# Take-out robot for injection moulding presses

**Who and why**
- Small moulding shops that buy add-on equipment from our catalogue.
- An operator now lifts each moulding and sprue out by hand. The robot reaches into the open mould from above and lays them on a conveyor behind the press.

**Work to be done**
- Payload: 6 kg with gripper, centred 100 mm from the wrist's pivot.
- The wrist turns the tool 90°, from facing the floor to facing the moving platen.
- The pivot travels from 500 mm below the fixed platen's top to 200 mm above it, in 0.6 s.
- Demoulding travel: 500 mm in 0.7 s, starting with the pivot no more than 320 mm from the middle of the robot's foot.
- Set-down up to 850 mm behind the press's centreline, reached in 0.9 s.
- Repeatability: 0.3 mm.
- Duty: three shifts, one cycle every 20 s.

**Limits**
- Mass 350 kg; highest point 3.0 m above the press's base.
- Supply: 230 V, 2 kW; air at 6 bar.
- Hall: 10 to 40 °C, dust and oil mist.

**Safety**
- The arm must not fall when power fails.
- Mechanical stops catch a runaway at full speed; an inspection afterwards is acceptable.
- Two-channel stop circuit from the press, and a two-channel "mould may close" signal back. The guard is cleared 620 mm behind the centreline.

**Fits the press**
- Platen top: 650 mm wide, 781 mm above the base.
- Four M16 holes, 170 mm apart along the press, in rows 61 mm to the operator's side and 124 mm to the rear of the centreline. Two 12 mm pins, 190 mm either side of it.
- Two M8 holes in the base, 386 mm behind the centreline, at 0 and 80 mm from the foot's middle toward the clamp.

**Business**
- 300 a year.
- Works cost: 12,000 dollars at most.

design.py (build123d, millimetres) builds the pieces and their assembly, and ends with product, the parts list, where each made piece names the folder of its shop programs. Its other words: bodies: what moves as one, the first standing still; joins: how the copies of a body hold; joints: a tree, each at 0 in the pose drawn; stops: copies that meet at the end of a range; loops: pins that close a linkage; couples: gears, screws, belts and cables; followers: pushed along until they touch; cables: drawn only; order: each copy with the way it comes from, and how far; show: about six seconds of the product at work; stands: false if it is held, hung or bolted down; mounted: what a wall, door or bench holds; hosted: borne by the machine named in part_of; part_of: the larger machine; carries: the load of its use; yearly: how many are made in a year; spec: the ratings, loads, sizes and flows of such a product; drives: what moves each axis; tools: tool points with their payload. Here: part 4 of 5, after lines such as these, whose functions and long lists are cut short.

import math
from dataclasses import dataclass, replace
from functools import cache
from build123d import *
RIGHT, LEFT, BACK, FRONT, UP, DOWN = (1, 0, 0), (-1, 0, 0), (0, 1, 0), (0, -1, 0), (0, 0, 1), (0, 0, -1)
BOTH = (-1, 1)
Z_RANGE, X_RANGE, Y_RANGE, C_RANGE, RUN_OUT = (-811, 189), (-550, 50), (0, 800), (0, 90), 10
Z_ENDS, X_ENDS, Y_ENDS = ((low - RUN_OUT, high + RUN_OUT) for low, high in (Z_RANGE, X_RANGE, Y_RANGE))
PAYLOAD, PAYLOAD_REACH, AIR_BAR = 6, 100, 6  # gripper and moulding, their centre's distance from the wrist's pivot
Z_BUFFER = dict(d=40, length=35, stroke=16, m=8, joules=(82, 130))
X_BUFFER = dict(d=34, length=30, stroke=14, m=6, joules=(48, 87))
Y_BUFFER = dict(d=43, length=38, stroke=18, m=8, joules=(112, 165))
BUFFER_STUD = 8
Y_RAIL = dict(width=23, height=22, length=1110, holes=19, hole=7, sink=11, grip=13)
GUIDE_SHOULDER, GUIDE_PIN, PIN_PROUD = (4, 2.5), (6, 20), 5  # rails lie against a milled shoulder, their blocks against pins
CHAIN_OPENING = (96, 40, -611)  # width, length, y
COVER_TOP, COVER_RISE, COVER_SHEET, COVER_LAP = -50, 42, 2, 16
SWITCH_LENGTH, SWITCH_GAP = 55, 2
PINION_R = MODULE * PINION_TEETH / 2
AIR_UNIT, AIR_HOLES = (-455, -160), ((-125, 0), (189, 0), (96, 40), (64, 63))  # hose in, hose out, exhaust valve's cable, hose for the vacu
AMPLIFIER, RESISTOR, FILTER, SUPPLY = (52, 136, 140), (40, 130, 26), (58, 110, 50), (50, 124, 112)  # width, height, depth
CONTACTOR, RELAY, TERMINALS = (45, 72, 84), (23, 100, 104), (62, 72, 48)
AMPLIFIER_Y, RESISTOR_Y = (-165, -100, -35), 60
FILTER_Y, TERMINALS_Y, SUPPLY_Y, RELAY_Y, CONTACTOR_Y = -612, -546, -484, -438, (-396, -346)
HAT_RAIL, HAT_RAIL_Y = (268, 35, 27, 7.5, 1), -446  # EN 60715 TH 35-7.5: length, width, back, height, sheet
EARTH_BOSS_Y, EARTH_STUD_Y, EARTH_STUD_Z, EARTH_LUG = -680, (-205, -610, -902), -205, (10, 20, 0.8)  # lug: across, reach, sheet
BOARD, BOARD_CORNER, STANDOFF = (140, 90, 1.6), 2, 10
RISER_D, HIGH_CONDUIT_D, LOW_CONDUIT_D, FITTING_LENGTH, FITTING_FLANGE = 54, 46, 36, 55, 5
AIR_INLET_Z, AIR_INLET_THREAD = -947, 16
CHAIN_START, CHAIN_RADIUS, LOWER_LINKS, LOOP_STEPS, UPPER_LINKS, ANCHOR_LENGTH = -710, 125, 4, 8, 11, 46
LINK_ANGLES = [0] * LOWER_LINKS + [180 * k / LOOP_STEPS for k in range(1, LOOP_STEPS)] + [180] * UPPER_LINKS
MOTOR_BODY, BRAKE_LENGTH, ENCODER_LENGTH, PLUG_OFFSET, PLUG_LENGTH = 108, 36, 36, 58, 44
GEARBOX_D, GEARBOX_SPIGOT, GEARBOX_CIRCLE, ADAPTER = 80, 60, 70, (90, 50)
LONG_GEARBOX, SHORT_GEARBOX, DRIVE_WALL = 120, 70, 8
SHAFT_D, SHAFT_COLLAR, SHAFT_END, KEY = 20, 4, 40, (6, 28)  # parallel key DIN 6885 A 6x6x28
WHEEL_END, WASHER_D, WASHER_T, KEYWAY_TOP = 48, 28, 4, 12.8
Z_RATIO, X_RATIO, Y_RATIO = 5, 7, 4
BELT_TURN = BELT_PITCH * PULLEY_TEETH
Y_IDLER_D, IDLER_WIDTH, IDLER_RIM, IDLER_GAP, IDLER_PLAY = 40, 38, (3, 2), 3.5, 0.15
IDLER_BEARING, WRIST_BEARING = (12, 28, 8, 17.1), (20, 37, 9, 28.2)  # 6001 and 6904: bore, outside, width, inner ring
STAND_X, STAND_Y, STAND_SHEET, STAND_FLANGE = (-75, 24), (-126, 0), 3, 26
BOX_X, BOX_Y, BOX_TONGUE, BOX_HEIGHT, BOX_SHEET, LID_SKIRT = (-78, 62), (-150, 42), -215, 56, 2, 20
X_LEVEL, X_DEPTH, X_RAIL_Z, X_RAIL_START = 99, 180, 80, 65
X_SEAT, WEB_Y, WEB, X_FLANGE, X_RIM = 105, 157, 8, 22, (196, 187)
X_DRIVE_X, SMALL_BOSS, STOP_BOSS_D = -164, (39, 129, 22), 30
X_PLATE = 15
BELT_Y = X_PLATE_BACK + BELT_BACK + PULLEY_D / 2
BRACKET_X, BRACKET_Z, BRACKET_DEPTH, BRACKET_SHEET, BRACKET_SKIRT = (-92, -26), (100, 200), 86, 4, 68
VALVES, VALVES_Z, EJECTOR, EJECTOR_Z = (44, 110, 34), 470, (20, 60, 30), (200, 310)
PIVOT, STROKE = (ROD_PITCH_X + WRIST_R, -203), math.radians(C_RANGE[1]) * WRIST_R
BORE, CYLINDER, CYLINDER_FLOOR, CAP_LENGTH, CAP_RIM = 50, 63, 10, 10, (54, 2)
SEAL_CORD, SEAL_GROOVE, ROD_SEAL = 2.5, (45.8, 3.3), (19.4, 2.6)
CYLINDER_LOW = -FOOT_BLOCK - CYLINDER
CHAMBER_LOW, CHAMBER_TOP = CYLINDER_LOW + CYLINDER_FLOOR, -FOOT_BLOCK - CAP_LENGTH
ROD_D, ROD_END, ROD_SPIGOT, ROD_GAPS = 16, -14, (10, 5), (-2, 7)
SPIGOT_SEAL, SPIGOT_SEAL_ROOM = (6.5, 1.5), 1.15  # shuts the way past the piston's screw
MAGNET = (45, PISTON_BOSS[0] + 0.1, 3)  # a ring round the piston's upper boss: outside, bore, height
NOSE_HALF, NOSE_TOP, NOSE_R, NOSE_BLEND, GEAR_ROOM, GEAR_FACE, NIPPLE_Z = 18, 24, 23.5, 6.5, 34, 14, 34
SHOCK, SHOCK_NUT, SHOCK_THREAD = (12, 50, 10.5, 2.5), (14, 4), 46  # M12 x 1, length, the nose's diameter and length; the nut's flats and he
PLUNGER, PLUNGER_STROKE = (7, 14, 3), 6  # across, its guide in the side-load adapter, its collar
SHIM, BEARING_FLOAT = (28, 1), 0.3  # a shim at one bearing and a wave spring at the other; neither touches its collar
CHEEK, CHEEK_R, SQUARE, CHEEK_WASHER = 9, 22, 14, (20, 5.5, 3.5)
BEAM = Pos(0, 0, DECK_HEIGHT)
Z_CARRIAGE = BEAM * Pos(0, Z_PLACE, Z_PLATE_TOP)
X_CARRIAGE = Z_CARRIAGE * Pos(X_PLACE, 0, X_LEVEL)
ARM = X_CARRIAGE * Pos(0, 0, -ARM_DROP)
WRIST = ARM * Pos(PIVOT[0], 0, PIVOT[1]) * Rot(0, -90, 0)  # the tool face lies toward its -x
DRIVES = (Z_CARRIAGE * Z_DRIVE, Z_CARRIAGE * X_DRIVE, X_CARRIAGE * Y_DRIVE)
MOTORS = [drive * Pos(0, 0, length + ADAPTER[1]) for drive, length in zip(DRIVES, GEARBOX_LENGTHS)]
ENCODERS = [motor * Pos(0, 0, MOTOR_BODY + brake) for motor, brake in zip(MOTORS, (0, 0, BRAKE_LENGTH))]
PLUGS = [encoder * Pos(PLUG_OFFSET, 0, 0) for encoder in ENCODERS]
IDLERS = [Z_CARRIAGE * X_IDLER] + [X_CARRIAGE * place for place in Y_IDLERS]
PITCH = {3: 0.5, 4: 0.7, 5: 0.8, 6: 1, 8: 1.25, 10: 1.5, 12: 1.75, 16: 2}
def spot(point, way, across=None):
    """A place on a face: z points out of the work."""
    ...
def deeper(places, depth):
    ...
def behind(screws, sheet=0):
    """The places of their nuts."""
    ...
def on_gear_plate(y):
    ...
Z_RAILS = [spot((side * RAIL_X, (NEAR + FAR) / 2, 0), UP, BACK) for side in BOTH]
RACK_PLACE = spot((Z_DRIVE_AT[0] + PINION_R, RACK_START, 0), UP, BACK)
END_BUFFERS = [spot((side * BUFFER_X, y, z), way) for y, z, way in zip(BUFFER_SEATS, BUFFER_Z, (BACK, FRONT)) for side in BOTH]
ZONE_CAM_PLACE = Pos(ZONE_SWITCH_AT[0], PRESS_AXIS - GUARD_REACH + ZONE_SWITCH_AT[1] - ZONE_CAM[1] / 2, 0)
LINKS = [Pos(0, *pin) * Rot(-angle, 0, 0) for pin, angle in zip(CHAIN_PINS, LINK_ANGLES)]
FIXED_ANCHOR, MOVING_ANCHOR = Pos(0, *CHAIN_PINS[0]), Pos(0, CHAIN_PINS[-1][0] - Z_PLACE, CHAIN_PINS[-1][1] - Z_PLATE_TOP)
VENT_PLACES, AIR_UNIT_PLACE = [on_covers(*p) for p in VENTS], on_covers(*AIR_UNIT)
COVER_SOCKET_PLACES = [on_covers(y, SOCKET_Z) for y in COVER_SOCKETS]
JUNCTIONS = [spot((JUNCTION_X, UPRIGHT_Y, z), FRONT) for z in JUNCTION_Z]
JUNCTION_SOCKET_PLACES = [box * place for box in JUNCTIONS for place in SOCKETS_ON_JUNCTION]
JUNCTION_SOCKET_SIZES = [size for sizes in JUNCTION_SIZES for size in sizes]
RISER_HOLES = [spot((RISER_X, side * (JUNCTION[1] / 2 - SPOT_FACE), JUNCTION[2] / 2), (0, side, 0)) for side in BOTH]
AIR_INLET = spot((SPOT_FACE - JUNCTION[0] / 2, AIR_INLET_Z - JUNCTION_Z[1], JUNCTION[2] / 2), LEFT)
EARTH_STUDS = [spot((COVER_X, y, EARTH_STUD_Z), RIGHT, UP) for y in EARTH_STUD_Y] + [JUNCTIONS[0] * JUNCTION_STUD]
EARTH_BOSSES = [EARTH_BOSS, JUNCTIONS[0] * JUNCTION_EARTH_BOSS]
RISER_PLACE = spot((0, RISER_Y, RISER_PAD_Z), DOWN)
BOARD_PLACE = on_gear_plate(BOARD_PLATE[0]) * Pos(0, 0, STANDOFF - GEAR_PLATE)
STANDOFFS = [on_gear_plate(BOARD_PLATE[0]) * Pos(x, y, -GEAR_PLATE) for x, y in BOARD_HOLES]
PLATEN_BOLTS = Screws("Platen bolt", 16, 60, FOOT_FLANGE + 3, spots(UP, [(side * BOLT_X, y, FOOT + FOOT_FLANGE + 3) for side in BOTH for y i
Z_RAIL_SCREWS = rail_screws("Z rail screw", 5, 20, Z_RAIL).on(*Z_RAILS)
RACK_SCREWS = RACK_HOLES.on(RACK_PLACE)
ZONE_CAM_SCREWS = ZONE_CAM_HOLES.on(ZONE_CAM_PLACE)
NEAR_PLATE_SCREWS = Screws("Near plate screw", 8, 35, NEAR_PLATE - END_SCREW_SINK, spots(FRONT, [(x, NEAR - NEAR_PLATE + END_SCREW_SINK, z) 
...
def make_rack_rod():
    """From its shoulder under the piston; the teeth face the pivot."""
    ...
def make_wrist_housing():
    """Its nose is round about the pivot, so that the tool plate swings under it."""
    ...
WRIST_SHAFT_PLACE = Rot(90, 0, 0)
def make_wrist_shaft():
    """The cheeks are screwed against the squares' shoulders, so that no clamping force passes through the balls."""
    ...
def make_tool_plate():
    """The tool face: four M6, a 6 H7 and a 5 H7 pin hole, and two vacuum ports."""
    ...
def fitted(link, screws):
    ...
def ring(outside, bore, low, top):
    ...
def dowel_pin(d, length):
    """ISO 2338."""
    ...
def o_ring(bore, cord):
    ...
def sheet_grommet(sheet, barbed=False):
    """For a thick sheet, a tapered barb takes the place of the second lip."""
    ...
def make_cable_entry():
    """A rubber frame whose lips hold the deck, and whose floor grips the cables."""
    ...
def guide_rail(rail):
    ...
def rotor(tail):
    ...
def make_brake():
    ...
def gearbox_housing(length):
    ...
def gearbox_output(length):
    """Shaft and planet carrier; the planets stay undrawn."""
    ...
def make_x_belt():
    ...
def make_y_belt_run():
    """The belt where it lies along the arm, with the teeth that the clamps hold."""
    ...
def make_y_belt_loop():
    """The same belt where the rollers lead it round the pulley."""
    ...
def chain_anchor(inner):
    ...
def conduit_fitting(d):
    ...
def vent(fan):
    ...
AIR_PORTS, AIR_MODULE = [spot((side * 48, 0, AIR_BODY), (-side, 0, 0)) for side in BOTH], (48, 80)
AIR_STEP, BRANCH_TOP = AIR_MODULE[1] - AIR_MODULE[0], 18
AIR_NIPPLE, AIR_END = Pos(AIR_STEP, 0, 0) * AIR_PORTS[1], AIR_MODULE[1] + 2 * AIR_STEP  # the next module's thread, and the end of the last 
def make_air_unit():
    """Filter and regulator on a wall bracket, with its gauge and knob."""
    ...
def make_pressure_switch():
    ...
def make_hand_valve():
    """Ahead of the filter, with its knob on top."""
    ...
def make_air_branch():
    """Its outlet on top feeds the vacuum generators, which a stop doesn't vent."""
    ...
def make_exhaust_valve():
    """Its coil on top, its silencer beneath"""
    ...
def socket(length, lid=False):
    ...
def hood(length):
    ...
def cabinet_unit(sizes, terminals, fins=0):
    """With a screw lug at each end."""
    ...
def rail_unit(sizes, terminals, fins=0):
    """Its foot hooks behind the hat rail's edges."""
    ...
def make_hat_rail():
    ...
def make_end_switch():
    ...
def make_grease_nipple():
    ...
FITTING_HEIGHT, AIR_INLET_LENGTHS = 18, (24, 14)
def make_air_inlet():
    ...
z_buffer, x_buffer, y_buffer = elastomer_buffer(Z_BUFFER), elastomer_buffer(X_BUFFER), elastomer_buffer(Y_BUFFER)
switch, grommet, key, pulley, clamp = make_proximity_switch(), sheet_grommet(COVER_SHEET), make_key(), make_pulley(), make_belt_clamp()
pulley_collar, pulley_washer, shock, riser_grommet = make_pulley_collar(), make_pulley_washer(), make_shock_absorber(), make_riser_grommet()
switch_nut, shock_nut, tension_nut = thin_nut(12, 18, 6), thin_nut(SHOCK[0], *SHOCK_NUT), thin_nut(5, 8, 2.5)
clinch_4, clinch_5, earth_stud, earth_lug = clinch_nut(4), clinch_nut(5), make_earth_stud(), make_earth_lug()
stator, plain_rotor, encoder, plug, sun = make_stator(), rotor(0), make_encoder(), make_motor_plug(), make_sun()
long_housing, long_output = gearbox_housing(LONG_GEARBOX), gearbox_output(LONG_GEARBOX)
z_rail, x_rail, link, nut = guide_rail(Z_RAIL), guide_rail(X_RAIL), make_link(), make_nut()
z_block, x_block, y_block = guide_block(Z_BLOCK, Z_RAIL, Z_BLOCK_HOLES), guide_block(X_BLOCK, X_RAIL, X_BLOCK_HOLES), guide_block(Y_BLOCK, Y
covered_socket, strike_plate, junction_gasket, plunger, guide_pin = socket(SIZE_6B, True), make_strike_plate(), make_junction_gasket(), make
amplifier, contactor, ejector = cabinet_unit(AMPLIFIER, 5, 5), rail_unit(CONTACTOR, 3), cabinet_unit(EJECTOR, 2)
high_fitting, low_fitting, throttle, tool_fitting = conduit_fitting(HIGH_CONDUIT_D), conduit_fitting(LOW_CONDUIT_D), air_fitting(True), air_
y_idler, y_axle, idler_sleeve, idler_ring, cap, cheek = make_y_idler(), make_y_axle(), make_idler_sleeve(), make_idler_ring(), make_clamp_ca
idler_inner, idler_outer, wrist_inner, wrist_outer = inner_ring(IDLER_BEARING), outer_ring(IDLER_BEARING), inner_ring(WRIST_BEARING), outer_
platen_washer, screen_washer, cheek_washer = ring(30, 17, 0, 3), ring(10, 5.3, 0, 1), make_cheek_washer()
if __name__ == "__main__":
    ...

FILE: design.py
    standoff, dowel, piston_seal, end_switch = ring(4.2, 3, 0, STANDOFF), dowel_pin(8, 20), o_ring(45, SEAL_CORD), make_end_switch()
    idler_bearings = [place * Pos(0, 0, z) for place in IDLERS for z in (-IDLER_WIDTH / 2, IDLER_WIDTH / 2 - IDLER_BEARING[2])]
    wrist_bearings = [WRIST * spot((0, side * (NOSE_HALF - WRIST_BEARING[2]), 0), (0, side, 0)) for side in BOTH]

    guide_pins = [*[Z_CARRIAGE * place for place in deeper(Z_PINS, GUIDE_PIN[1] - PIN_PROUD)], *[X_CARRIAGE * place for place in deeper(X_PINS, X_PLATE + PIN_PROUD) + deeper(Y_PINS, GUIDE_PIN[1] - PIN_PROUD)]]
    wheel_ends = deeper(DRIVES, WHEEL_END + WASHER_T)
    assembly = Compound(children=[
        BEAM * make_beam(),  # Beam-1
        *[BEAM * place * platen_washer for place in deeper(PLATEN_BOLTS.places, 3)],  # Platen washer
        *fitted(BEAM, PLATEN_BOLTS),  # Platen bolt
        *[BEAM * place * z_rail for place in Z_RAILS],  # Z rail
        *fitted(BEAM, Z_RAIL_SCREWS),  # Z rail screw
        BEAM * RACK_PLACE * make_rack(),  # Rack-1
        *fitted(BEAM, RACK_SCREWS),  # Rack screw
        BEAM * make_near_plate(),  # Near end plate-1
        BEAM * make_far_plate(),  # Far end plate-1
        *fitted(BEAM, NEAR_PLATE_SCREWS),  # Near plate screw
        *fitted(BEAM, FAR_PLATE_SCREWS),  # Far plate screw
        *[BEAM * place * z_buffer for place in END_BUFFERS],  # Z buffer
        BEAM * ZONE_CAM_PLACE * make_zone_cam(),  # Zone cam-1
        *fitted(BEAM, ZONE_CAM_SCREWS),  # Zone cam screw
        BEAM * make_amplifier_plate(),  # Amplifier plate-1
        BEAM * make_supply_plate(),  # Supply plate-1
        BEAM * make_board_plate(),  # Board plate-1
        *fitted(BEAM, GEAR_PLATE_SCREWS),  # Gear plate screw
        *[BEAM * on_gear_plate(y) * amplifier for y in AMPLIFIER_Y],  # Servo amplifier
        *fitted(BEAM, AMPLIFIER_SCREWS),  # Amplifier screw
        BEAM * on_gear_plate(RESISTOR_Y) * cabinet_unit(RESISTOR, 1),  # Braking resistor-1
        *fitted(BEAM, RESISTOR_SCREWS),  # Resistor screw
        BEAM * on_gear_plate(FILTER_Y) * cabinet_unit(FILTER, 2),  # Mains filter-1
        *fitted(BEAM, FILTER_SCREWS),  # Filter screw
        BEAM * on_gear_plate(HAT_RAIL_Y) * make_hat_rail(),  # Hat rail-1
        *fitted(BEAM, HAT_RAIL_SCREWS),  # Hat rail screw
        BEAM * on_gear_plate(TERMINALS_Y) * rail_unit(TERMINALS, 2),  # Terminal strip-1
        BEAM * on_gear_plate(SUPPLY_Y) * rail_unit(SUPPLY, 2, 5),  # Power supply-1
        BEAM * on_gear_plate(RELAY_Y) * rail_unit(RELAY, 4),  # Safety relay-1
        *[BEAM * on_gear_plate(y) * contactor for y in CONTACTOR_Y],  # Contactor
        *[BEAM * place * earth_stud for place in deeper(EARTH_STUDS, COVER_SHEET)],  # Earth stud
        *[BEAM * place * earth_lug for place in EARTH_STUDS + EARTH_BOSSES],  # Earth lug
        *[BEAM * place * nut for place in deeper(EARTH_STUDS, -EARTH_LUG[2])],  # Earth nut
        *fitted(BEAM, EARTH_SCREWS),  # Earth screw
        *[BEAM * place * standoff for place in STANDOFFS],  # Standoff
        BEAM * BOARD_PLACE * make_interface_board(),  # Interface board-1
        *fitted(BEAM, BOARD_SCREWS),  # Board screw
        BEAM * make_fan_cover(),  # Fan cover-1
        BEAM * make_air_cover(),  # Air cover-1
        BEAM * make_socket_cover(),  # Socket cover-1
        BEAM * make_fan_gasket(),  # Fan gasket-1
        BEAM * make_air_gasket(),  # Air gasket-1
        BEAM * make_socket_gasket(),  # Socket gasket-1
        *fitted(BEAM, COVER_SCREWS),  # Cover screw
        BEAM * VENT_PLACES[0] * vent(True),  # Filter fan-1
        BEAM * VENT_PLACES[1] * vent(False),  # Outlet filter-1
        *fitted(BEAM, VENT_SCREWS),  # Vent screw
        *[BEAM * place * clinch_4 for place in behind(VENT_SCREWS, COVER_SHEET)],  # Vent nut
        BEAM * AIR_UNIT_PLACE * make_air_unit(),  # Air service unit-1
        BEAM * AIR_UNIT_PLACE * make_hand_valve(),  # Hand valve-1
        BEAM * AIR_UNIT_PLACE * make_air_branch(),  # Air branch-1
        BEAM * AIR_UNIT_PLACE * Pos(2 * AIR_STEP, 0, 0) * make_pressure_switch(),  # Pressure switch-1
        BEAM * AIR_UNIT_PLACE * Pos(AIR_STEP, 0, 0) * make_exhaust_valve(),  # Exhaust valve-1
        *fitted(BEAM, AIR_UNIT_SCREWS),  # Air unit screw
        *[BEAM * place * clinch_4 for place in behind(AIR_UNIT_SCREWS, COVER_SHEET)],  # Air unit nut
        *[BEAM * AIR_UNIT_PLACE * Pos(*point, -COVER_SHEET / 2) * grommet for point in AIR_HOLES],  # Air grommet
        *[BEAM * place * covered_socket for place in COVER_SOCKET_PLACES],  # Covered socket
        BEAM * JUNCTION_SOCKET_PLACES[0] * socket(JUNCTION_SOCKET_SIZES[0]),  # Mains socket-1
        BEAM * JUNCTION_SOCKET_PLACES[0] * hood(JUNCTION_SOCKET_SIZES[0]),  # Mains hood-1
        BEAM * JUNCTION_SOCKET_PLACES[1] * socket(JUNCTION_SOCKET_SIZES[1]),  # Stop socket-1
        BEAM * JUNCTION_SOCKET_PLACES[1] * hood(JUNCTION_SOCKET_SIZES[1]),  # Stop hood-1
        BEAM * JUNCTION_SOCKET_PLACES[2] * socket(JUNCTION_SOCKET_SIZES[2]),  # Bus socket-1
        BEAM * JUNCTION_SOCKET_PLACES[2] * hood(JUNCTION_SOCKET_SIZES[2]),  # Bus hood-1
        BEAM * JUNCTION_SOCKET_PLACES[3] * socket(JUNCTION_SOCKET_SIZES[3]),  # Signal socket-1
        BEAM * JUNCTION_SOCKET_PLACES[3] * hood(JUNCTION_SOCKET_SIZES[3]),  # Signal hood-1
        *fitted(BEAM, SOCKET_SCREWS),  # Socket screw
        *[BEAM * place * clinch_4 for place in behind(SOCKET_SCREWS, COVER_SHEET)],  # Socket nut
        BEAM * RISER_PLACE * conduit_fitting(RISER_D),  # Riser fitting-1
        *fitted(BEAM, RISER_SCREWS),  # Riser screw
        BEAM * make_upright(),  # Upright-1
        *fitted(BEAM, UPRIGHT_SCREWS),  # Upright screw
        BEAM * JUNCTIONS[0] * make_upper_junction_box(),  # Upper junction box-1
        BEAM * JUNCTIONS[1] * make_lower_junction_box(),  # Lower junction box-1
        *fitted(BEAM, JUNCTION_SCREWS),  # Junction screw
        BEAM * JUNCTIONS[0] * make_upper_junction_lid(),  # Upper junction lid-1
        BEAM * JUNCTIONS[1] * make_lower_junction_lid(),  # Lower junction lid-1
        *[BEAM * box * junction_gasket for box in JUNCTIONS],  # Junction gasket
        *fitted(BEAM, JUNCTION_LID_SCREWS),  # Junction lid screw
        *[BEAM * box * place * riser_grommet for box in JUNCTIONS for place in RISER_HOLES],  # Riser grommet
        BEAM * JUNCTIONS[1] * AIR_INLET * make_air_inlet(),  # Air inlet-1
        BEAM * make_tray(),  # Tray-1
        *fitted(BEAM, TRAY_SCREWS),  # Tray screw
        BEAM * make_long_screen(),  # Long screen-1
        BEAM * make_near_screen(),  # Near screen-1
        BEAM * make_far_screen(),  # Far screen-1
        *fitted(BEAM, SCREEN_SCREWS),  # Screen screw
        *[BEAM * place * screen_washer for place in behind(SCREEN_SCREWS)],  # Screen washer
        *[BEAM * place * nut for place in behind(SCREEN_SCREWS, 1)],  # Screen nut
        *fitted(BEAM, SPACER_SCREWS),  # Spacer screw
        BEAM * Pos(0, CHAIN_OPENING[2], 0) * make_cable_entry(),  # Cable entry-1
        BEAM * FIXED_ANCHOR * chain_anchor(True),  # Fixed chain end-1
        *fitted(BEAM, FIXED_ANCHOR_SCREWS),  # Chain screw
        *[BEAM * place * link for place in LINKS],  # Chain link
        Z_CARRIAGE * MOVING_ANCHOR * chain_anchor(False),  # Moving chain end-1
        *fitted(Z_CARRIAGE, MOVING_ANCHOR_SCREWS),  # Anchor screw
        *[Z_CARRIAGE * place * nut for place in behind(MOVING_ANCHOR_SCREWS)],  # Anchor nut
        *[Z_CARRIAGE * place * z_block for place in Z_BLOCKS],  # Z block
        Z_CARRIAGE * make_z_plate(),  # Z carriage plate-1
        *fitted(Z_CARRIAGE, Z_BLOCK_SCREWS),  # Z block screw
        *[place * guide_pin for place in guide_pins],  # Guide pin
        *[carriage * place * strike_plate for carriage, places in ((Z_CARRIAGE, Z_STRIKES), (X_CARRIAGE, Y_STRIKES)) for place in places],  # Strike plate
        *fitted(Z_CARRIAGE, Z_STRIKE_SCREWS),  # Z strike screw
        Z_CARRIAGE * ZONE_SWITCH * switch,  # Zone switch-1
        Z_CARRIAGE * ZONE_SWITCH_SEAT * switch_nut,  # Zone switch nut-1
        DRIVES[0] * long_housing,  # Z gearbox-1
        DRIVES[0] * long_output,  # Z gearbox output-1
        MOTORS[0] * sun,  # Z gearbox sun-1
        MOTORS[0] * stator,  # Z motor-1
        MOTORS[0] * plain_rotor,  # Z rotor-1
        ENCODERS[0] * encoder,  # Z encoder-1
        DRIVES[1] * long_housing,  # X gearbox-1
        DRIVES[1] * long_output,  # X gearbox output-1
        MOTORS[1] * sun,  # X gearbox sun-1
        MOTORS[1] * stator,  # X motor-1
        MOTORS[1] * plain_rotor,  # X rotor-1
        ENCODERS[1] * encoder,  # X encoder-1
        DRIVES[2] * gearbox_housing(SHORT_GEARBOX),  # Y gearbox-1
        DRIVES[2] * gearbox_output(SHORT_GEARBOX),  # Y gearbox output-1
        MOTORS[2] * sun,  # Y gearbox sun-1
        MOTORS[2] * stator,  # Y motor-1
        MOTORS[2] * rotor(BRAKE_LENGTH),  # Y rotor-1
        MOTORS[2] * Pos(0, 0, MOTOR_BODY) * make_brake(),  # Y brake-1
        ENCODERS[2] * encoder,  # Y encoder-1
        *[place * plug for place in PLUGS],  # Motor plug
        *fitted(Location(), GEARBOX_SCREWS.on(*DRIVES)),  # Gearbox screw
        *fitted(Location(), MOTOR_SCREWS.on(*MOTORS)),  # Motor screw
        *fitted(Location(), HUB_SCREW.on(*MOTORS)),  # Hub screw
        *[place * key for place in DRIVES],  # Key
        DRIVES[0] * make_pinion(),  # Pinion-1
        *[place * pulley for place in DRIVES[1:]],  # Pulley
        *[place * pulley_collar for place in DRIVES[1:]],  # Pulley collar
        wheel_ends[0] * make_end_washer(),  # End washer-1
        *[place * pulley_washer for place in wheel_ends[1:]],  # Pulley washer
        *fitted(Location(), SHAFT_SCREW.on(*DRIVES)),  # Shaft screw
        *[Z_CARRIAGE * place * Pos(0, 0, -10) * dowel for place in CANTILEVER_DOWELS],  # Dowel
        Z_CARRIAGE * make_cantilever(),  # Cantilever-1
        *fitted(Z_CARRIAGE, FOOT_SCREWS),  # Cantilever screw
        *[Z_CARRIAGE * place * x_rail for place in X_RAILS],  # X rail
        *fitted(Z_CARRIAGE, X_RAIL_SCREWS),  # X rail screw
        Z_CARRIAGE * make_fork(),  # Tension fork-1
        *fitted(Z_CARRIAGE, FORK_SCREWS),  # Fork screw
        *fitted(Z_CARRIAGE, X_TENSION_SCREWS),  # X tension screw
        IDLERS[0] * make_x_axle(),  # X axle-1
        IDLERS[0] * make_x_idler(),  # X roller-1
        *[place * y_axle for place in IDLERS[1:]],  # Y axle
        *[place * y_idler for place in IDLERS[1:]],  # Y roller
        *[place * idler_inner for place in idler_bearings],  # Roller bearing inner ring
        *[place * idler_outer for place in idler_bearings],  # Roller bearing outer ring
        *[place * Pos(0, 0, -IDLER_SLEEVE[2] / 2) * idler_sleeve for place in IDLERS],  # Roller sleeve
        *[place * Pos(0, 0, IDLER_WIDTH / 2) * idler_ring for place in (IDLERS[0] * Rot(180, 0, 0), *IDLERS)],  # Roller ring
        Z_CARRIAGE * Pos(X_DRIVE_X, BELT_Y, X_LEVEL) * make_x_belt(),  # X belt-1
        Z_CARRIAGE * make_cable_stand(),  # Cable stand-1
        *fitted(Z_CARRIAGE, STAND_SCREWS),  # Stand screw
        Z_CARRIAGE * make_cable_box(),  # Cable box-1
        *fitted(Z_CARRIAGE, BOX_SCREWS),  # Box screw
        *[Z_CARRIAGE * place * clinch_5 for place in behind(BOX_SCREWS, STAND_SHEET)],  # Box nut
        *[Z_CARRIAGE * place * grommet for place in GROMMETS],  # Box grommet
        Z_CARRIAGE * make_box_lid(),  # Box lid-1
        *fitted(Z_CARRIAGE, LID_SCREWS),  # Lid screw
        *[Z_CARRIAGE * place * clinch_4 for place in behind(LID_SCREWS, BOX_SHEET)],  # Lid nut
        *[place * high_fitting for place in (Z_CARRIAGE * HIGH_FITTING, ARM * ARM_FITTING)],  # Large conduit fitting
        *[place * low_fitting for place in (Z_CARRIAGE * LOW_FITTING, X_CARRIAGE * CARRIAGE_FITTING)],  # Small conduit fitting
        *fitted(Z_CARRIAGE, LID_FITTING_SCREWS),  # Lid fitting screw
        *[Z_CARRIAGE * place * clinch_4 for place in behind(LID_FITTING_SCREWS, BOX_SHEET)],  # Lid fitting nut
        *[X_CARRIAGE * place * x_block for place in X_BLOCKS],  # X block
        X_CARRIAGE * make_x_plate(),  # X carriage plate-1
        *fitted(X_CARRIAGE, X_BLOCK_SCREWS),  # X block screw
        *[place * clamp for place in (X_CARRIAGE * X_CLAMP, ARM * Y_CLAMPS[0], ARM * Y_CLAMPS[1])],  # Belt clamp
        *fitted(X_CARRIAGE, X_CLAMP_SCREWS),  # X clamp screw
        X_CARRIAGE * make_stop_dog(),  # Stop dog-1
        *fitted(X_CARRIAGE, DOG_SCREWS),  # Dog screw
        *[X_CARRIAGE * place * x_buffer for place in DOG_BUFFERS],  # X buffer
        *fitted(X_CARRIAGE, Y_STRIKE_SCREWS),  # Y strike screw
        *[X_CARRIAGE * place * y_block for place in Y_BLOCKS],  # Y block
        *fitted(X_CARRIAGE, Y_BLOCK_SCREWS),  # Y block screw
        X_CARRIAGE * make_y_housing(),  # Y drive housing-1
        *fitted(X_CARRIAGE, Y_HOUSING_SCREWS),  # Y housing screw
        X_CARRIAGE * make_y_belt_loop(),  # Y belt loop-1
        X_CARRIAGE * make_conduit_bracket(),  # Conduit bracket-1
        *fitted(X_CARRIAGE, BRACKET_SCREWS),  # Bracket screw
        *fitted(X_CARRIAGE, CARRIAGE_FITTING_SCREWS),  # Carriage fitting screw
        X_CARRIAGE * ARM_SWITCH * switch,  # Arm switch-1
        X_CARRIAGE * ARM_SWITCH_SEAT * switch_nut,  # Arm switch nut-1
        X_CARRIAGE * BRACKET_GROMMET * sheet_grommet(BRACKET_SHEET, barbed=True),  # Bracket grommet-1
        ARM * make_arm(),  # Arm-1
        ARM * Y_RAIL_PLACE * guide_rail(Y_RAIL),  # Y rail-1
        *fitted(ARM, Y_RAIL_SCREWS),  # Y rail screw
        ARM * make_arm_head(),  # Arm head-1
        *fitted(ARM, HEAD_SCREWS),  # Head screw
        ARM * make_arm_foot(),  # Arm foot-1
        *fitted(ARM, SPIGOT_SCREWS),  # Spigot screw
        *[ARM * place * y_buffer for place in Y_BUFFERS],  # Y buffer
        ARM * make_y_belt_run(),  # Y belt-1
        *[ARM * place * cap for place in Y_CLAMPS],  # Clamp cap
        *fitted(ARM, Y_CLAMP_SCREWS),  # Y clamp screw
        *fitted(ARM, BELT_ANCHOR_SCREWS),  # Belt anchor screw
        *fitted(ARM, Y_TENSION_SCREWS),  # Y tension screw
        *[ARM * place * tension_nut for place in deeper(Y_TENSION_SCREWS.places, Y_TENSION_SCREWS.grip)],  # Y tension nut
        ARM * CAM_PLACE * make_switch_cam(),  # Switch cam-1
        *fitted(ARM, CAM_SCREWS),  # Cam screw
        ARM * VALVES_PLACE * cabinet_unit(VALVES, 4),  # Valve terminal-1
        *[ARM * place * ejector for place in EJECTOR_PLACES],  # Vacuum generator
        *fitted(ARM, VALVE_SCREWS),  # Valve screw
        ARM * make_valve_cover(),  # Valve cover-1
        *fitted(ARM, VALVE_COVER_SCREWS),  # Valve cover screw
        ARM * make_holder_bar(),  # Holder bar-1
        *fitted(ARM, BAR_SCREWS),  # Bar screw
        ARM * make_conduit_holder(),  # Conduit holder-1
        *fitted(ARM, HOLDER_SCREWS),  # Holder screw

        *fitted(ARM, ARM_FITTING_SCREWS),  # Arm fitting screw
        ARM * make_cylinder(),  # Wrist cylinder-1
        ARM * Pos(0, 0, CHAMBER_TOP) * make_cylinder_cap(),  # Cylinder cap-1
        ARM * Pos(0, 0, CHAMBER_TOP + CAP_SEAL_Z) * piston_seal,  # Cap seal-1
        ARM * Pos(0, 0, CYLINDER_LOW + ROD_SEAL[1] / 2) * o_ring(ROD_D, 2),  # Rod seal-1
        *[ARM * place * throttle for place in PORTS],  # Throttle
        *[ARM * place * end_switch for place in END_SWITCHES],  # End switch
        *fitted(ARM, END_SWITCH_SCREWS),  # End switch screw
        ARM * make_wrist_housing(),  # Wrist housing-1
        *fitted(ARM, TIE_SCREWS),  # Tie screw
        *[ARM * place * shock for place in SHOCKS],  # Shock absorber
        *[ARM * place * Pos(0, 0, out) * plunger for place, out in zip(SHOCKS, PLUNGERS_OUT)],  # Shock absorber plunger
        *[ARM * place * shock_nut for place in SHOCK_SEATS],  # Shock absorber nut
        ARM * NIPPLE * make_grease_nipple(),  # Grease nipple-1
        ARM * PISTON_PLACE * make_piston(),  # Piston-1
        ARM * PISTON_PLACE * Pos(0, 0, PISTON_SEAL_Z) * piston_seal,  # Piston seal-1
        ARM * PISTON_PLACE * MAGNET_PLACE * ring(*MAGNET[:2], 0, MAGNET[2]),  # Piston magnet-1
        ARM * PISTON_PLACE * make_rack_rod(),  # Rack rod-1
        ARM * PISTON_PLACE * Pos(0, 0, ROD_TOP + SPIGOT_SEAL_ROOM / 2) * o_ring(*SPIGOT_SEAL),  # Spigot seal-1
        *fitted(ARM * PISTON_PLACE, PISTON_SCREW),  # Piston screw
        *[place * wrist_inner for place in wrist_bearings],  # Wrist bearing inner ring
        *[place * wrist_outer for place in wrist_bearings],  # Wrist bearing outer ring
        WRIST * WRIST_SHAFT_PLACE * make_wrist_shaft(),  # Wrist shaft-1
        wrist_bearings[0] * Pos(0, 0, WRIST_BEARING[2]) * ring(SHIM[0], WRIST_BEARING[0] + 0.1, 0, SHIM[1]),  # Shim-1
        wrist_bearings[1] * Pos(0, 0, WRIST_BEARING[2]) * ring(SHIM[0] - 2, WRIST_BEARING[0] + 0.4, 0, SHIM[1]),  # Wave spring-1
        *[WRIST * place * cheek for place in CHEEKS],  # Cheek
        *[WRIST * place * cheek_washer for place in deeper(CHEEK_SCREWS.places, CHEEK_WASHER[2])],  # Cheek washer
        *fitted(WRIST, CHEEK_SCREWS),  # Cheek screw
        WRIST * make_tool_plate(),  # Tool plate-1
        *fitted(WRIST, TOOL_PLATE_SCREWS),  # Tool plate screw
        *[WRIST * place * tool_fitting for place in TOOL_FITTINGS],  # Tool fitting
    ])


# ---------------------------------------------------------------- the product

GREY, GREEN, BLACK, SILVER = "#c9cac4 paint", "#4dbfa6 paint", "#1b1c1e paint", "aluminium"
ALLOY, SHEET, PLATE, STEEL, FREE_CUTTING = "aluminium 6061-T6", "steel DC01", "mild steel S235", "steel C45", "free-cutting steel 11SMnPb30"
BLACK_PLASTIC, GREY_PLASTIC, CONNECTOR_GREY = "#1b1c1e plastic", "#b9bcbd plastic", "#8f9495 paint"

MADE = {
    "Beam": ("cast iron", GREY),
    "Near end plate": (ALLOY, GREY),
    "Far end plate": (ALLOY, GREY),
    "Rack": (STEEL, "blackened steel"),
    "Fan cover": (SHEET, GREY),
    "Air cover": (SHEET, GREY),
    "Socket cover": (SHEET, GREY),
    "Amplifier plate": (PLATE, "zinc steel"),
    "Supply plate": (PLATE, "zinc steel"),
    "Board plate": (PLATE, "zinc steel"),
    "Interface board": ("FR4", "green plastic"),
    "Tray": (SHEET, GREEN),
    "Long screen": ("PC", "clear"),
    "Near screen": ("PC", "clear"),
    "Far screen": ("PC", "clear"),
    "Strike plate": (STEEL, "blackened steel"),
    "Upright": (SHEET, GREY),
    "Upper junction box": ("aluminium A356", GREY),
    "Pinion": ("alloy steel 42CrMo4", "blackened steel"),
    "Pulley": (ALLOY, SILVER),
    "End washer": (FREE_CUTTING, "zinc steel"),
    "X roller": (ALLOY, SILVER),
    "Y roller": (ALLOY, SILVER),
    "Roller sleeve": (FREE_CUTTING, "blackened steel"),
    "Roller ring": (FREE_CUTTING, "blackened steel"),
    "X axle": (STEEL, "blackened steel"),
    "Y axle": (STEEL, "blackened steel"),
    "Belt clamp": (ALLOY, SILVER),
    "Clamp cap": (ALLOY, SILVER),
    "Z carriage plate": (ALLOY, GREEN),
    "Cantilever": ("aluminium A356", GREEN),
    "Tension fork": (ALLOY, GREEN),
    "Cable stand": (SHEET, BLACK),
    "Cable box": (SHEET, BLACK),
    "Box lid": (SHEET, BLACK),
    "X carriage plate": (ALLOY, SILVER),
    "Stop dog": (ALLOY, SILVER),
    "Y drive housing": (ALLOY, SILVER),
    "Conduit bracket": (PLATE, BLACK),
    "Arm": ("aluminium 6063-T6", SILVER),
    "Arm head": (ALLOY, SILVER),
    "Arm foot": (ALLOY, SILVER),
    "Switch cam": (PLATE, "zinc steel"),
    "Valve cover": ("aluminium 5052-H32", GREY),
    "Holder bar": (ALLOY, SILVER),
    "Conduit holder": (ALLOY, BLACK),
    "Wrist cylinder": (ALLOY, SILVER),
    "Cylinder cap": (ALLOY, SILVER),
    "Piston": (ALLOY, SILVER),
    "Rack rod": ("alloy steel 42CrMo4", "steel"),
    "Wrist housing": (ALLOY, "black anodised"),
    "Wrist shaft": ("alloy steel 42CrMo4", "steel"),
    "Cheek": (STEEL, "blackened steel"),
    "Cheek washer": (FREE_CUTTING, "zinc steel"),
    "Tool plate": (ALLOY, "black anodised"),
    "Lower junction box": ("aluminium A356", GREY),
    "Pulley collar": (ALLOY, SILVER),
    "Pulley washer": (FREE_CUTTING, "zinc steel"),
    "Upper junction lid": (SHEET, GREY),
    "Lower junction lid": (SHEET, GREY),
    "Junction gasket": ("foam", "black rubber"),
    "Fan gasket": ("foam", "black rubber"),
    "Air gasket": ("foam", "black rubber"),
    "Socket gasket": ("foam", "black rubber"),
    "Zone cam": (PLATE, "zinc steel"),
}
STANDARD = {
    "Platen washer": "ISO7089 M16", "Screen washer": "ISO7089 M5", "Screen nut": "ISO7040 M5", "Anchor nut": "ISO7040 M5",
    "Dowel": "ISO2338 8x20", "Guide pin": "ISO2338 6x20", "Standoff": "STANDOFF M3x10", "Earth stud": "STUD M5x10", "Earth nut": "ISO7040 M5",
    "Vent nut": "CLINCH M4", "Air unit nut": "CLINCH M4", "Socket nut": "CLINCH M4", "Lid nut": "CLINCH M4", "Lid fitting nut": "CLINCH M4", "Box nut": "CLINCH M5",
    "Zone switch nut": "ISO4035 M12x1", "Arm switch nut": "ISO4035 M12x1", "Y tension nut": "ISO4035 M5",
    "Roller bearing inner ring": "BEARING 6001", "Roller bearing outer ring": "BEARING 6001",
    "Cap seal": "ORING 45x2.5", "Piston seal": "ORING 45x2.5", "Rod seal": "ORING 16x2", "Spigot seal": "ORING 6.5x1.5",
}
BEAM_SCREWS = [PLATEN_BOLTS, Z_RAIL_SCREWS, RACK_SCREWS, NEAR_PLATE_SCREWS, FAR_PLATE_SCREWS, GEAR_PLATE_SCREWS, AMPLIFIER_SCREWS, RESISTOR_SCREWS, FILTER_SCREWS, HAT_RAIL_SCREWS, BOARD_SCREWS,
               EARTH_SCREWS, COVER_SCREWS, VENT_SCREWS, AIR_UNIT_SCREWS, SOCKET_SCREWS, RISER_SCREWS, UPRIGHT_SCREWS, JUNCTION_SCREWS, TRAY_SCREWS, SCREEN_SCREWS, SPACER_SCREWS, FIXED_ANCHOR_SCREWS,
               JUNCTION_LID_SCREWS, ZONE_CAM_SCREWS]
Z_CARRIAGE_SCREWS = [MOVING_ANCHOR_SCREWS, Z_BLOCK_SCREWS, FOOT_SCREWS, X_RAIL_SCREWS, FORK_SCREWS, X_TENSION_SCREWS, STAND_SCREWS, BOX_SCREWS, LID_SCREWS, LID_FITTING_SCREWS, Z_STRIKE_SCREWS]
X_CARRIAGE_SCREWS = [X_BLOCK_SCREWS, X_CLAMP_SCREWS, DOG_SCREWS, Y_BLOCK_SCREWS, Y_HOUSING_SCREWS, BRACKET_SCREWS, CARRIAGE_FITTING_SCREWS, Y_STRIKE_SCREWS]
ARM_SCREWS = [Y_RAIL_SCREWS, HEAD_SCREWS, SPIGOT_SCREWS, Y_CLAMP_SCREWS, BELT_ANCHOR_SCREWS, Y_TENSION_SCREWS, CAM_SCREWS, VALVE_SCREWS, VALVE_COVER_SCREWS, BAR_SCREWS, HOLDER_SCREWS,
              ARM_FITTING_SCREWS, END_SWITCH_SCREWS, TIE_SCREWS]
WRIST_SCREWS = [CHEEK_SCREWS, TOOL_PLATE_SCREWS]
ALL_SCREWS = [*BEAM_SCREWS, *Z_CARRIAGE_SCREWS, *X_CARRIAGE_SCREWS, *ARM_SCREWS, *WRIST_SCREWS, GEARBOX_SCREWS, MOTOR_SCREWS, HUB_SCREW, SHAFT_SCREW, PISTON_SCREW]


def unit(name, grams, finish, material="steel", threads=()):
    return {"bought": name, "grams": grams, "finish": finish, "material": material, **({"threads": list(threads)} if threads else {})}


def threads(places, m, length, male=False, pitch=None):
    return [{"male": male, "d": m, "pitch": pitch or PITCH[m], "from": list(place.position), "to": list(end.position)} for place, end in zip(places, deeper(places, length))]


def threads_for(screws, length, frame=Location()):
    return threads(deeper(screws.on(frame).places, screws.grip), screws.m, length)


def buffer_unit(sizes, grams):
    name = "elastomer damper {d} x {length}, M{m}, {stroke} mm stroke, {joules[0]} J ({joules[1]} J in an emergency)".format(**sizes)
    return unit(name, grams, "black rubber", "rubber", threads([Pos()], sizes["m"], BUFFER_STUD, True))


def servo_units(axis, length, ratio, watts, torque):
    motor = f"servo motor 230 V {watts} W {torque} N m, flange 80, with multi-turn absolute encoder" + " and 24 V holding brake 4 N m" * (axis == "Y")
    gearbox = f"planetary gearbox 80, {ratio}:1, output bearings for 2 kN radial"
    mounts = threads_for(GEARBOX_SCREWS, 11) + threads_for(MOTOR_SCREWS, 13, Pos(0, 0, length + ADAPTER[1]))
    return {
        f"{axis} motor": unit(motor, 1900, BLACK, "aluminium"),
        f"{axis} rotor": unit(motor, 800, "steel"),
        f"{axis} encoder": unit(motor, 250, BLACK, "aluminium", threads([Pos(PLUG_OFFSET, 0, 0)], 17, 10, True, 1)),
        **({"Y brake": unit(motor, 700, BLACK)} if axis == "Y" else {}),
        f"{axis} gearbox": unit(gearbox, 900 + 8 * length, BLACK if axis == "Y" else SILVER, "aluminium", mounts),
        f"{axis} gearbox output": unit(gearbox, 350 + 3 * length, "steel", threads=threads([spot((0, 0, -SHAFT_END), DOWN)], 6, 16)),
        f"{axis} gearbox sun": unit(gearbox, 250, "steel", threads=threads_for(HUB_SCREW, 12)),
    }


CHAIN, Y_BELT = f"energy chain 94 x 32, radius {CHAIN_RADIUS}", "toothed belt HTD 5M-32, open, high-flex steel cord"
SWITCH_UNIT = unit("inductive proximity switch M12, 4 mm on steel, 24 V PNP, normally open", 30, "nickel", "brass", threads([Pos(0, 0, -0.5)], 12, SWITCH_LENGTH - 4.5, True, 1))
ABSORBER, WRIST_BEARING_NAME = "hydraulic shock absorber M12 x 1, 6 mm, 9 J, with side-load adapter for 25 degrees, plastic cap and fixed stop", "ball bearing 6904-2RS"
GROMMET_UNIT = unit("grommet 20", 2, "black rubber", "rubber")
BOUGHT = {
    "Z rail": unit("profile rail 20 x 1340", 2960, "steel"),
    "X rail": unit("profile rail 15 x 840", 1220, "steel"),
    "Y rail": unit("profile rail 25 x 1110", 3560, "steel"),
    "Z block": unit("ball guide block 20, sealed", 300, "steel", threads=threads_for(Z_BLOCK_HOLES, 7)),
    "X block": unit("ball guide block 15, sealed", 180, "steel", threads=threads_for(X_BLOCK_HOLES, 5)),
    "Y block": unit("flanged ball guide block 25, sealed", 590, "steel"),
    **servo_units("Z", LONG_GEARBOX, Z_RATIO, 750, 2.4),
    **servo_units("X", LONG_GEARBOX, X_RATIO, 400, 1.27),
    **servo_units("Y", SHORT_GEARBOX, Y_RATIO, 750, 2.4),
    "Motor plug": unit("hybrid motor plug M17, keyed, 14 A", 60, "nickel", "zinc", threads([Pos()], 17, 11, pitch=1)),
    "Key": unit("parallel key DIN 6885 A 6x6x28", 8, "steel"),
    "X belt": unit("toothed belt HTD 5M-32, open, 475 teeth, steel cord", 360, "black rubber", "rubber"),  # its ends meet in the clamp, six teeth each; drawn as one loop
    "Y belt": unit(Y_BELT, 170, "black rubber", "rubber"),
    "Y belt loop": unit(Y_BELT, 30, "black rubber", "rubber"),  # one belt, which leaves its straight run between the rollers; drawn as two pieces
    "Z buffer": buffer_unit(Z_BUFFER, 40), "X buffer": buffer_unit(X_BUFFER, 24), "Y buffer": buffer_unit(Y_BUFFER, 50),
    "Zone switch": SWITCH_UNIT, "Arm switch": SWITCH_UNIT,
    "Air grommet": GROMMET_UNIT, "Box grommet": GROMMET_UNIT,
    "Bracket grommet": unit("push-in grommet 20 for 4 mm sheet", 3, "black rubber", "rubber"),
    "Riser grommet": unit("push-in sealing sleeve 60 for a conduit NW 48, IP65", 10, "black rubber", "rubber"),
    "Earth lug": unit("ring terminal M5 for the 2.5 mm2 earth wire", 1, "tin", "copper"),
    "Hat rail": unit("top-hat rail TH 35-7.5 x 268", 95, "zinc steel"),
    "Cable entry": unit("multi-cable grommet with cord grip, 96 x 40", 25, "black rubber", "rubber"),
    "Chain link": unit(CHAIN, 65, BLACK_PLASTIC, "PA6-GF30"),
    "Fixed chain end": unit(CHAIN, 40, BLACK_PLASTIC, "PA6-GF30"),
    "Moving chain end": unit(CHAIN, 40, BLACK_PLASTIC, "PA6-GF30"),
    "Riser fitting": unit("conduit flange fitting NW 48", 70, BLACK_PLASTIC, "PA6"),
    "Large conduit fitting": unit("conduit flange fitting NW 40", 55, BLACK_PLASTIC, "PA6"),
    "Small conduit fitting": unit("conduit flange fitting NW 29", 40, BLACK_PLASTIC, "PA6"),
    "Servo amplifier": unit("servo amplifier 230 V 750 W, 5 A rated, 15 A peak, with safe torque off, dynamic brake, DC link terminals, position and brake outputs", 1100, GREY_PLASTIC, "aluminium"),
    "Braking resistor": unit("braking resistor 40 ohm 200 W with thermal switch", 280, SILVER, "aluminium"),
    "Terminal strip": unit("terminal strip 4 mm2 with 16 A fuse and six earth terminals, with rail clip", 180, GREY_PLASTIC, "PA6"),
    "Mains filter": unit("mains filter 250 V 16 A", 420, "zinc steel"),
    "Power supply": unit("power supply 230 V to 24 V 5 A, with rail clip", 620, SILVER, "aluminium"),
    "Safety relay": unit("safety relay 24 V, two channels, with delayed contacts and rail clip", 200, "yellow plastic", "PA6"),
    "Contactor": unit("contactor 18 A, 24 V coil, with rail clip", 330, GREY_PLASTIC, "PA6"),
    "Filter fan": unit("filter fan 24 V 3 W", 240, GREY_PLASTIC, "ABS"),
    "Outlet filter": unit("outlet filter 124 x 124", 90, GREY_PLASTIC, "ABS"),
    "Air inlet": unit("bulkhead push-in reducer M16 x 1.5, 16 to 10 mm", 30, BLACK_PLASTIC, "PA6", threads([Pos()], AIR_INLET_THREAD, AIR_INLET_LENGTHS[1], True, 1.5)),
    "Air service unit": unit("air filter regulator 6 bar with return flow, gauge and locking knob", 400, SILVER, "aluminium", threads(AIR_PORTS, 12, 10, True, 1.5)),
    "Pressure switch": unit("in-line pressure switch 24 V, 10 bar", 110, BLACK_PLASTIC, "PA6", threads(AIR_PORTS[1:], 12, 12, pitch=1.5)),
    "Exhaust valve": unit("soft-start and exhaust valve 3/2, 24 V 2 W, venting when off, with silencer", 190, BLACK_PLASTIC, "aluminium",
                          threads(AIR_PORTS[1:], 12, 12, pitch=1.5) + threads([AIR_NIPPLE], 12, 10, True, 1.5)),
    "Hand valve": unit("shut-off valve 3/2, worked by hand, lockable, venting when shut", 120, BLACK_PLASTIC, "aluminium", threads(AIR_PORTS[:1], 12, 12, pitch=1.5)),
    "Air branch": unit("branching module with 8 mm push-in outlet", 90, SILVER, "aluminium", threads(AIR_PORTS[1:], 12, 12, pitch=1.5) + threads([AIR_NIPPLE], 12, 10, True, 1.5)),
    "Covered socket": unit("heavy-duty socket 6 B with lid, 16 A", 170, CONNECTOR_GREY, "aluminium"),
    "Mains socket": unit("heavy-duty inlet 6 B, 6 pins and earth, 16 A, with seal and clip", 130, CONNECTOR_GREY, "aluminium"),  # no hood fits another socket; the live side of the mains has the sleeves
    "Mains hood": unit("heavy-duty hood 6 B, 6 sleeves and earth, 16 A, side entry", 160, CONNECTOR_GREY, "aluminium"),
    "Stop socket": unit("heavy-duty socket 16 B, 16 sleeves, with seal and clip", 190, CONNECTOR_GREY, "aluminium"),
    "Stop hood": unit("heavy-duty hood 16 B, 16 pins, side entry", 240, CONNECTOR_GREY, "aluminium"),
    "Bus socket": unit("heavy-duty socket 10 B, screened bus insert, with seal and clip", 150, CONNECTOR_GREY, "aluminium"),
    "Bus hood": unit("heavy-duty hood 10 B, screened bus insert, side entry", 190, CONNECTOR_GREY, "aluminium"),
    "Signal socket": unit("heavy-duty socket 16 B, 40 sleeves, with seal and clip", 190, CONNECTOR_GREY, "aluminium"),
    "Signal hood": unit("heavy-duty hood 16 B, 40 pins, side entry", 240, CONNECTOR_GREY, "aluminium"),
    "Valve terminal": unit("valve terminal 24 V 6 W, a 5/3 closed-centre valve and three bistable 5/2 valves on a supply and an air inlet of their own, and eight inputs", 320, BLACK_PLASTIC, "aluminium"),
    "Vacuum generator": unit("vacuum generator with 24 V part-present switch", 70, BLACK_PLASTIC, "aluminium"),
    "End switch": unit("magnetic cylinder switch 24 V", 6, BLACK_PLASTIC, "PA6"),
    "Piston magnet": unit("ring magnet 45 x 38 x 3, plastic-bonded", 5, "blackened steel"),
    "Shock absorber": unit(ABSORBER, 24, "blackened steel", threads=threads([Pos(0, 0, -SHOCK[3])], SHOCK[0], SHOCK[1] - SHOCK[3], True, 1)),
    "Shock absorber plunger": unit(ABSORBER, 7, "steel"),
    "Shock absorber nut": unit("lock nut M12 x 1, 14 across flats", 2, "blackened steel", threads=threads([Pos(0, 0, SHOCK_NUT[1])], SHOCK[0], SHOCK_NUT[1], pitch=1)),
    "Grease nipple": unit("grease nipple DIN 71412 A M6", 3, "zinc steel", threads=threads([Pos()], 6, 5, True)),
    "Throttle": unit("one-way throttle M5, 4 mm push-in", 8, "nickel", "brass", threads([Pos()], 5, 4, True)),
    "Tool fitting": unit("push-in fitting M5, 4 mm", 5, "nickel", "brass", threads([Pos()], 5, 4, True)),
    "Wrist bearing inner ring": unit(WRIST_BEARING_NAME, 15, "steel"),
    "Wrist bearing outer ring": unit(WRIST_BEARING_NAME, 22, "steel"),
    "Shim": unit("shim ring DIN 988 20x28x1", 2, "steel"),
    "Wave spring": unit("wave spring washer 20 x 26, 2 free, 150 N at 1", 1, "blackened steel", "spring steel"),  # drawn flat at its fitted height
}


def copies(name, *numbers):
    return [f"{name}-{k}" for k in numbers or (1,)]


def first(name, count, skip=0):
    return copies(name, *range(skip + 1, skip + count + 1))


def each(*groups):
    return [copy for screws in groups for copy in first(screws.name, len(screws.places))]


def singles(*names):
    return [f"{name}-1" for name in names]


def drive_case(k):
    axis = "ZXY"[k]
    return [*singles(f"{axis} gearbox", f"{axis} motor", f"{axis} encoder"), f"Motor plug-{k + 1}", *first("Gearbox screw", 4, 4 * k), *first("Motor screw", 4, 4 * k)]


WHEELS = [singles("Pinion", "End washer"), *[[f"{name}-{k}" for name in ("Pulley collar", "Pulley", "Pulley washer")] for k in (1, 2)]]
ROLLERS, RAIL_UNITS = ("X roller-1", "Y roller-1", "Y roller-2"), [*singles("Terminal strip", "Power supply", "Safety relay"), *first("Contactor", 2)]
CLINCHED = {  # the sheet, and what is pressed into it after coating
    "Board plate-1": first("Standoff", len(STANDOFFS)),
    "Fan cover-1": [*first("Vent nut", 4), "Earth stud-1"],
    "Air cover-1": [*first("Air unit nut", 2), "Earth stud-2"],
    "Socket cover-1": [*first("Vent nut", 4, 4), *first("Socket nut", 16), "Earth stud-3"],
    "Upper junction lid-1": [*first("Socket nut", 8, 16), "Earth stud-4"],
    "Lower junction lid-1": first("Socket nut", 8, 24),
    "Cable stand-1": first("Box nut", 2),
    "Cable box-1": first("Lid nut", 4),
    "Box lid-1": first("Lid fitting nut", 8),
}
GASKETS = {**{f"{name} cover-1": f"{name} gasket-1" for name in ("Fan", "Air", "Socket")}, "Upper junction lid-1": "Junction gasket-1", "Lower junction lid-1": "Junction gasket-2"}
CONNECTORS, PLUNGERS = ("Mains", "Stop", "Bus", "Signal"), first("Shock absorber plunger", 2)
Z_PIN_COPIES, X_PIN_COPIES = first("Guide pin", len(Z_PINS)), first("Guide pin", len(X_PINS + Y_PINS), len(Z_PINS))
Z_STRIKE_COPIES, Y_STRIKE_COPIES = first("Strike plate", len(Z_STRIKES)), first("Strike plate", len(Y_STRIKES), len(Z_STRIKES))
CHAIN_BODIES = ["beam"] + [f"link {k + 1}" for k in range(1, len(LINKS))]
BODIES = {
    "beam": ["Beam-1"],
    "Z carriage": [*singles("Z carriage plate", "Cantilever", "Tension fork", "X axle", "Roller sleeve", "X belt", "Cable stand", "Cable box", "Box lid", "Moving chain end",
                            "Large conduit fitting", "Small conduit fitting", "Zone switch", "Zone switch nut"), *Z_PIN_COPIES, *Z_STRIKE_COPIES,
                   *first("Z block", 4), *first("Dowel", 2), *first("X rail", 2), *first("Roller bearing inner ring", 2), *first("Roller ring", 2), *first("Box grommet", len(GROMMETS)),
                   *first("Anchor nut", 2), *CLINCHED["Cable stand-1"], *CLINCHED["Cable box-1"], *CLINCHED["Box lid-1"], *drive_case(0), *drive_case(1), *each(*Z_CARRIAGE_SCREWS)],
    "X carriage": [*singles("X carriage plate", "Belt clamp", "Stop dog", "Y drive housing", "Y brake", "Y belt loop", "Conduit bracket", "Bracket grommet", "Arm switch", "Arm switch nut"),
                   "Small conduit fitting-2", *first("X block", 4), *first("Y block", 2), *first("X buffer", 2), *Y_STRIKE_COPIES, *first("Y axle", 2), *first("Roller bearing inner ring", 4, 2),
                   *first("Roller sleeve", 2, 1), *first("Roller ring", 2, 2), *X_PIN_COPIES, *drive_case(2), *each(*X_CARRIAGE_SCREWS)],
    "arm": [*singles("Arm", "Y rail", "Arm head", "Arm foot", "Y belt", "Switch cam", "Valve terminal", "Valve cover", "Holder bar", "Conduit holder", "Wrist cylinder", "Cylinder cap",
                     "Cap seal", "Rod seal", "Wrist housing", "Grease nipple"),
            "Large conduit fitting-2", *first("Belt clamp", 2, 1), *first("Clamp cap", 2), *first("Vacuum generator", 2), *first("Throttle", 2), *first("End switch", 2),
            *first("Wrist bearing outer ring", 2), *first("Shock absorber", 2), *first("Shock absorber nut", 2), *first("Y tension nut", 2), *first("Y buffer", 2), *each(*ARM_SCREWS)],
    "wrist": [*singles("Wrist shaft", "Tool plate", "Shim", "Wave spring"), *[copy for name in ("Wrist bearing inner ring", "Cheek", "Cheek washer", "Tool fitting") for copy in first(name, 2)], *each(*WRIST_SCREWS)],
    "piston": singles("Piston", "Piston seal", "Spigot seal", "Piston magnet", "Rack rod", "Piston screw"),
    **{f"plunger {k + 1}": [copy] for k, copy in enumerate(PLUNGERS)},
    **{f"{axis} wheel": [f"{axis} gearbox output-1", *WHEELS[k], f"Key-{k + 1}", f"Shaft screw-{k + 1}"] for k, axis in enumerate("ZXY")},
    **{f"{axis} rotor": [f"{axis} rotor-1", f"{axis} gearbox sun-1", f"Hub screw-{k + 1}"] for k, axis in enumerate("ZXY")},
    **{f"roller {k + 1}": [roller, *first("Roller bearing outer ring", 2, 2 * k)] for k, roller in enumerate(ROLLERS)},
    **{body: [f"Chain link-{k + 1}"] for k, body in enumerate(CHAIN_BODIES) if k},
}

JOINS = [
    *[[copy, sheet, "press"] for sheet, fasteners in CLINCHED.items() for copy in fasteners],
    *[[copy, "Hat rail-1", "clamp"] for copy in RAIL_UNITS],
    *[[f"Roller bearing outer ring-{2 * k + n}", roller, "press"] for k, roller in enumerate(ROLLERS) for n in (1, 2)],
    *[[copy, "Wrist housing-1", "press"] for copy in first("Wrist bearing outer ring", 2)],
    *[[f"{axis} gearbox sun-1", f"{axis} rotor-1", "clamp"] for axis in "ZXY"],
    *[[copy, plate, "press"] for pins, plate in ((Z_PIN_COPIES, "Z carriage plate-1"), (X_PIN_COPIES, "X carriage plate-1")) for copy in pins],
    *[[f"{name} hood-1", f"{name} socket-1", "clamp"] for name in CONNECTORS],
    *[[gasket, sheet, "glue"] for sheet, gasket in GASKETS.items()],
    *[[copy, "Air cover-1", "snap"] for copy in first("Air grommet", len(AIR_HOLES))],
    *[[copy, "Cable box-1", "snap"] for copy in first("Box grommet", len(GROMMETS))],
    *[[copy, box, "press"] for box, skip in (("Upper junction box-1", 0), ("Lower junction box-1", 2)) for copy in first("Riser grommet", 2, skip)],
    ["Bracket grommet-1", "Conduit bracket-1", "snap"],
    ["Cable entry-1", "Beam-1", "snap"],
    ["Piston magnet-1", "Piston-1", "glue"],
]


def joint(name, kind, on, moves, place, axis, travel=None, **more):
    return {"name": name, "type": kind, "on": on, "moves": moves, "at": list(place.position), "axis": list(axis), **({"range": list(travel)} if travel else {}), **more}


LINK_BEND, LINK_LIMIT = 180 / LOOP_STEPS, 30
CARRIERS, SPINDLES = ("Z carriage", "Z carriage", "X carriage"), (UP, UP, BACK)
JOINTS = [
    joint("Z", "slide", "beam", "Z carriage", Z_CARRIAGE, BACK, Z_ENDS),
    joint("X", "slide", "Z carriage", "X carriage", X_CARRIAGE * Pos(0, X_SEAT, 0), RIGHT, X_ENDS),
    joint("Y", "slide", "X carriage", "arm", X_CARRIAGE, UP, Y_ENDS),
    joint("C", "hinge", "arm", "wrist", WRIST, FRONT, C_RANGE),
    joint("C cylinder", "slide", "arm", "piston", ARM * PISTON_PLACE, DOWN, (0, STROKE)),
    *[joint(f"plunger {k + 1}", "slide", "arm", f"plunger {k + 1}", ARM * place, Plane(place).z_dir, (-out, PLUNGER_STROKE - out)) for k, (place, out) in enumerate(zip(SHOCKS, PLUNGERS_OUT))],
    *[joint(f"{axis} {part}", "hinge", CARRIERS[k], f"{axis} {part}", places[k], SPINDLES[k]) for part, places in (("wheel", DRIVES), ("rotor", MOTORS)) for k, axis in enumerate("ZXY")],
    *[joint(f"roller {k + 1}", "hinge", CARRIERS[k + 1 if k < 2 else 2], f"roller {k + 1}", place, BACK if k else UP) for k, place in enumerate(IDLERS)],
    *[joint(CHAIN_BODIES[k], "hinge", CHAIN_BODIES[k - 1], CHAIN_BODIES[k], BEAM * LINKS[k], LEFT, [bend + LINK_ANGLES[k - 1] - LINK_ANGLES[k] for bend in (0, LINK_LIMIT)], limp=True)
      for k in range(1, len(LINKS))],
]
STOPS = [
    {"joint": "Z", "at": Z_ENDS[0], "between": ["Strike plate-1", "Z buffer-1"]},
    {"joint": "Z", "at": Z_ENDS[1], "between": ["Strike plate-3", "Z buffer-3"]},
    *[{"joint": "X", "at": end, "between": [buffer, "Cantilever-1"]} for end, buffer in zip(X_ENDS, first("X buffer", 2))],
    {"joint": "Y", "at": Y_ENDS[0], "between": ["Y buffer-1", "Strike plate-5"]},
    {"joint": "Y", "at": Y_ENDS[1], "between": ["Y buffer-2", "Strike plate-6"]},
    *[{"joint": "C cylinder", "at": end, "between": ["Tool plate-1", shock]} for end, shock in zip((0, STROKE), first("Shock absorber", 2))],
    *[{"joint": f"plunger {k + 1}", "at": end - out, "between": [PLUNGERS[k], f"Shock absorber-{k + 1}"]} for k, out in enumerate(PLUNGERS_OUT) for end in (0, PLUNGER_STROKE)],
]
FOLLOWERS = [{"joint": f"plunger {k + 1}", "between": [copy, "Tool plate-1"], "toward": 1} for k, copy in enumerate(PLUNGERS)]
COUPLES = [
    {"follows": "Z wheel", "drive": "Z", "ratio": -math.degrees(1 / PINION_R), "between": ["Pinion-1", "Rack-1"]},
    {"follows": "X wheel", "drive": "X", "ratio": 360 / BELT_TURN, "between": ["Pulley-1", "Belt clamp-1"], "belt": "X belt-1"},
    {"follows": "Y wheel", "drive": "Y", "ratio": 360 / BELT_TURN, "between": ["Pulley-2", "Y belt-1"], "belt": "Y belt loop-1"},
    *[{"follows": f"{axis} rotor", "drive": f"{axis} wheel", "ratio": ratio, "between": singles(f"{axis} gearbox sun", f"{axis} gearbox output"), "unit": True}
      for axis, ratio in zip("ZXY", (Z_RATIO, X_RATIO, Y_RATIO))],
    {"follows": "roller 1", "drive": "X wheel", "between": ["X roller-1", "Pulley-1"], "belt": "X belt-1"},
    *[{"follows": f"roller {k + 1}", "drive": "Y", "between": [ROLLERS[k], "Y belt-1"], "friction": True} for k in (1, 2)],
    {"follows": "C", "drive": "C cylinder", "ratio": C_RANGE[1] / STROKE, "between": ["Wrist shaft-1", "Rack rod-1"]},
]


def servo_drive(axis, torque, ratio, radius, speed):
    """The motor's rated torque, and three times that at its peak, less 6% lost in the gearing."""
    force = 0.94 * torque * ratio * 1000 / radius
    return {"joint": axis, "by": singles(f"{axis} motor", f"{axis} rotor"), "rated": int(force), "peak": int(3 * force), "speed": speed, "brake": axis == "Y"}


PISTON_FORCE = AIR_BAR / 10 * math.pi * (BORE**2 - ROD_D**2) / 4  # on the rod's side, the weaker
AXES = [
    servo_drive("Z", 2.4, Z_RATIO, PINION_R, 2000),
    servo_drive("X", 1.27, X_RATIO, BELT_TURN / math.tau, 1400),
    servo_drive("Y", 2.4, Y_RATIO, BELT_TURN / math.tau, 3000),
    {"joint": "C cylinder", "by": ["Wrist cylinder-1", "Piston-1"], "rated": int(0.9 * PISTON_FORCE), "peak": int(PISTON_FORCE), "speed": 2 * STROKE},
]


# ---------------------------------------------------------------- order of assembly

def put(names, way=UP, travel=150, **more):
    return {"put": [names] if isinstance(names, str) else names, "from": list(way), "travel": travel, **more}


def thread_in(names, *path):
    return {"put": [names] if isinstance(names, str) else names, "path": [list(move) for move in path]}


def drive_in(screws, numbers=None, skip=0, frame=Location()):
    """A step for each way that the screws, or those of these numbers, go in."""
    ways = {}
    for k, place in enumerate(screws.places, 1):
        if not numbers or k in numbers:
            ways.setdefault(tuple(round(v) for v in Plane(frame * place).z_dir), []).append(f"{screws.name}-{k + skip}")
    return [put(names, way, screws.length + 2) for way, names in ways.items()]


def group(name, *steps):
    return {"group": name, "steps": list(steps)}


def against(way):
    return tuple(-v for v in way)


def sheet_set(sheet, inside):
    """Nuts are pressed in from the inside; an earth stud comes from the outside, and takes its lug and nut; a gasket is stuck on last."""
    nuts, studs = ([copy for copy in CLINCHED[sheet] if ("stud" in copy) == is_stud] for is_stud in (False, True))
    earth = [put(stud.replace("stud", part), way, 12) for stud in studs for part, way in (("stud", against(inside)), ("lug", inside), ("nut", inside))]
    return group(f"{sheet[:-2]} set", {"put": [sheet]}, put(nuts, inside, 6), *earth, *([put(GASKETS[sheet], inside, 10)] if sheet in GASKETS else []))


def gearbox_steps(k):
    """The gearbox goes on with its key and wheel; the wheel passes the pilot bore."""
    axis, out = "ZXY"[k], tuple(round(v) for v in Plane(DRIVES[k]).z_dir)
    return group(f"{axis} gearing", {"put": singles(f"{axis} gearbox", f"{axis} gearbox output", f"{axis} gearbox sun")},
                 put(f"Key-{k + 1}", [round(v) for v in Plane(DRIVES[k]).x_dir], 10), *[put(copy, against(out), 50) for copy in WHEELS[k]],
                 *drive_in(SHAFT_SCREW, skip=k, frame=DRIVES[k]))


def mount_gearbox(k):
    return [gearbox_steps(k), put(f"@{'ZXY'[k]} gearing", [round(v) for v in Plane(DRIVES[k]).z_dir], 130), *drive_in(GEARBOX_SCREWS, skip=4 * k, frame=DRIVES[k])]
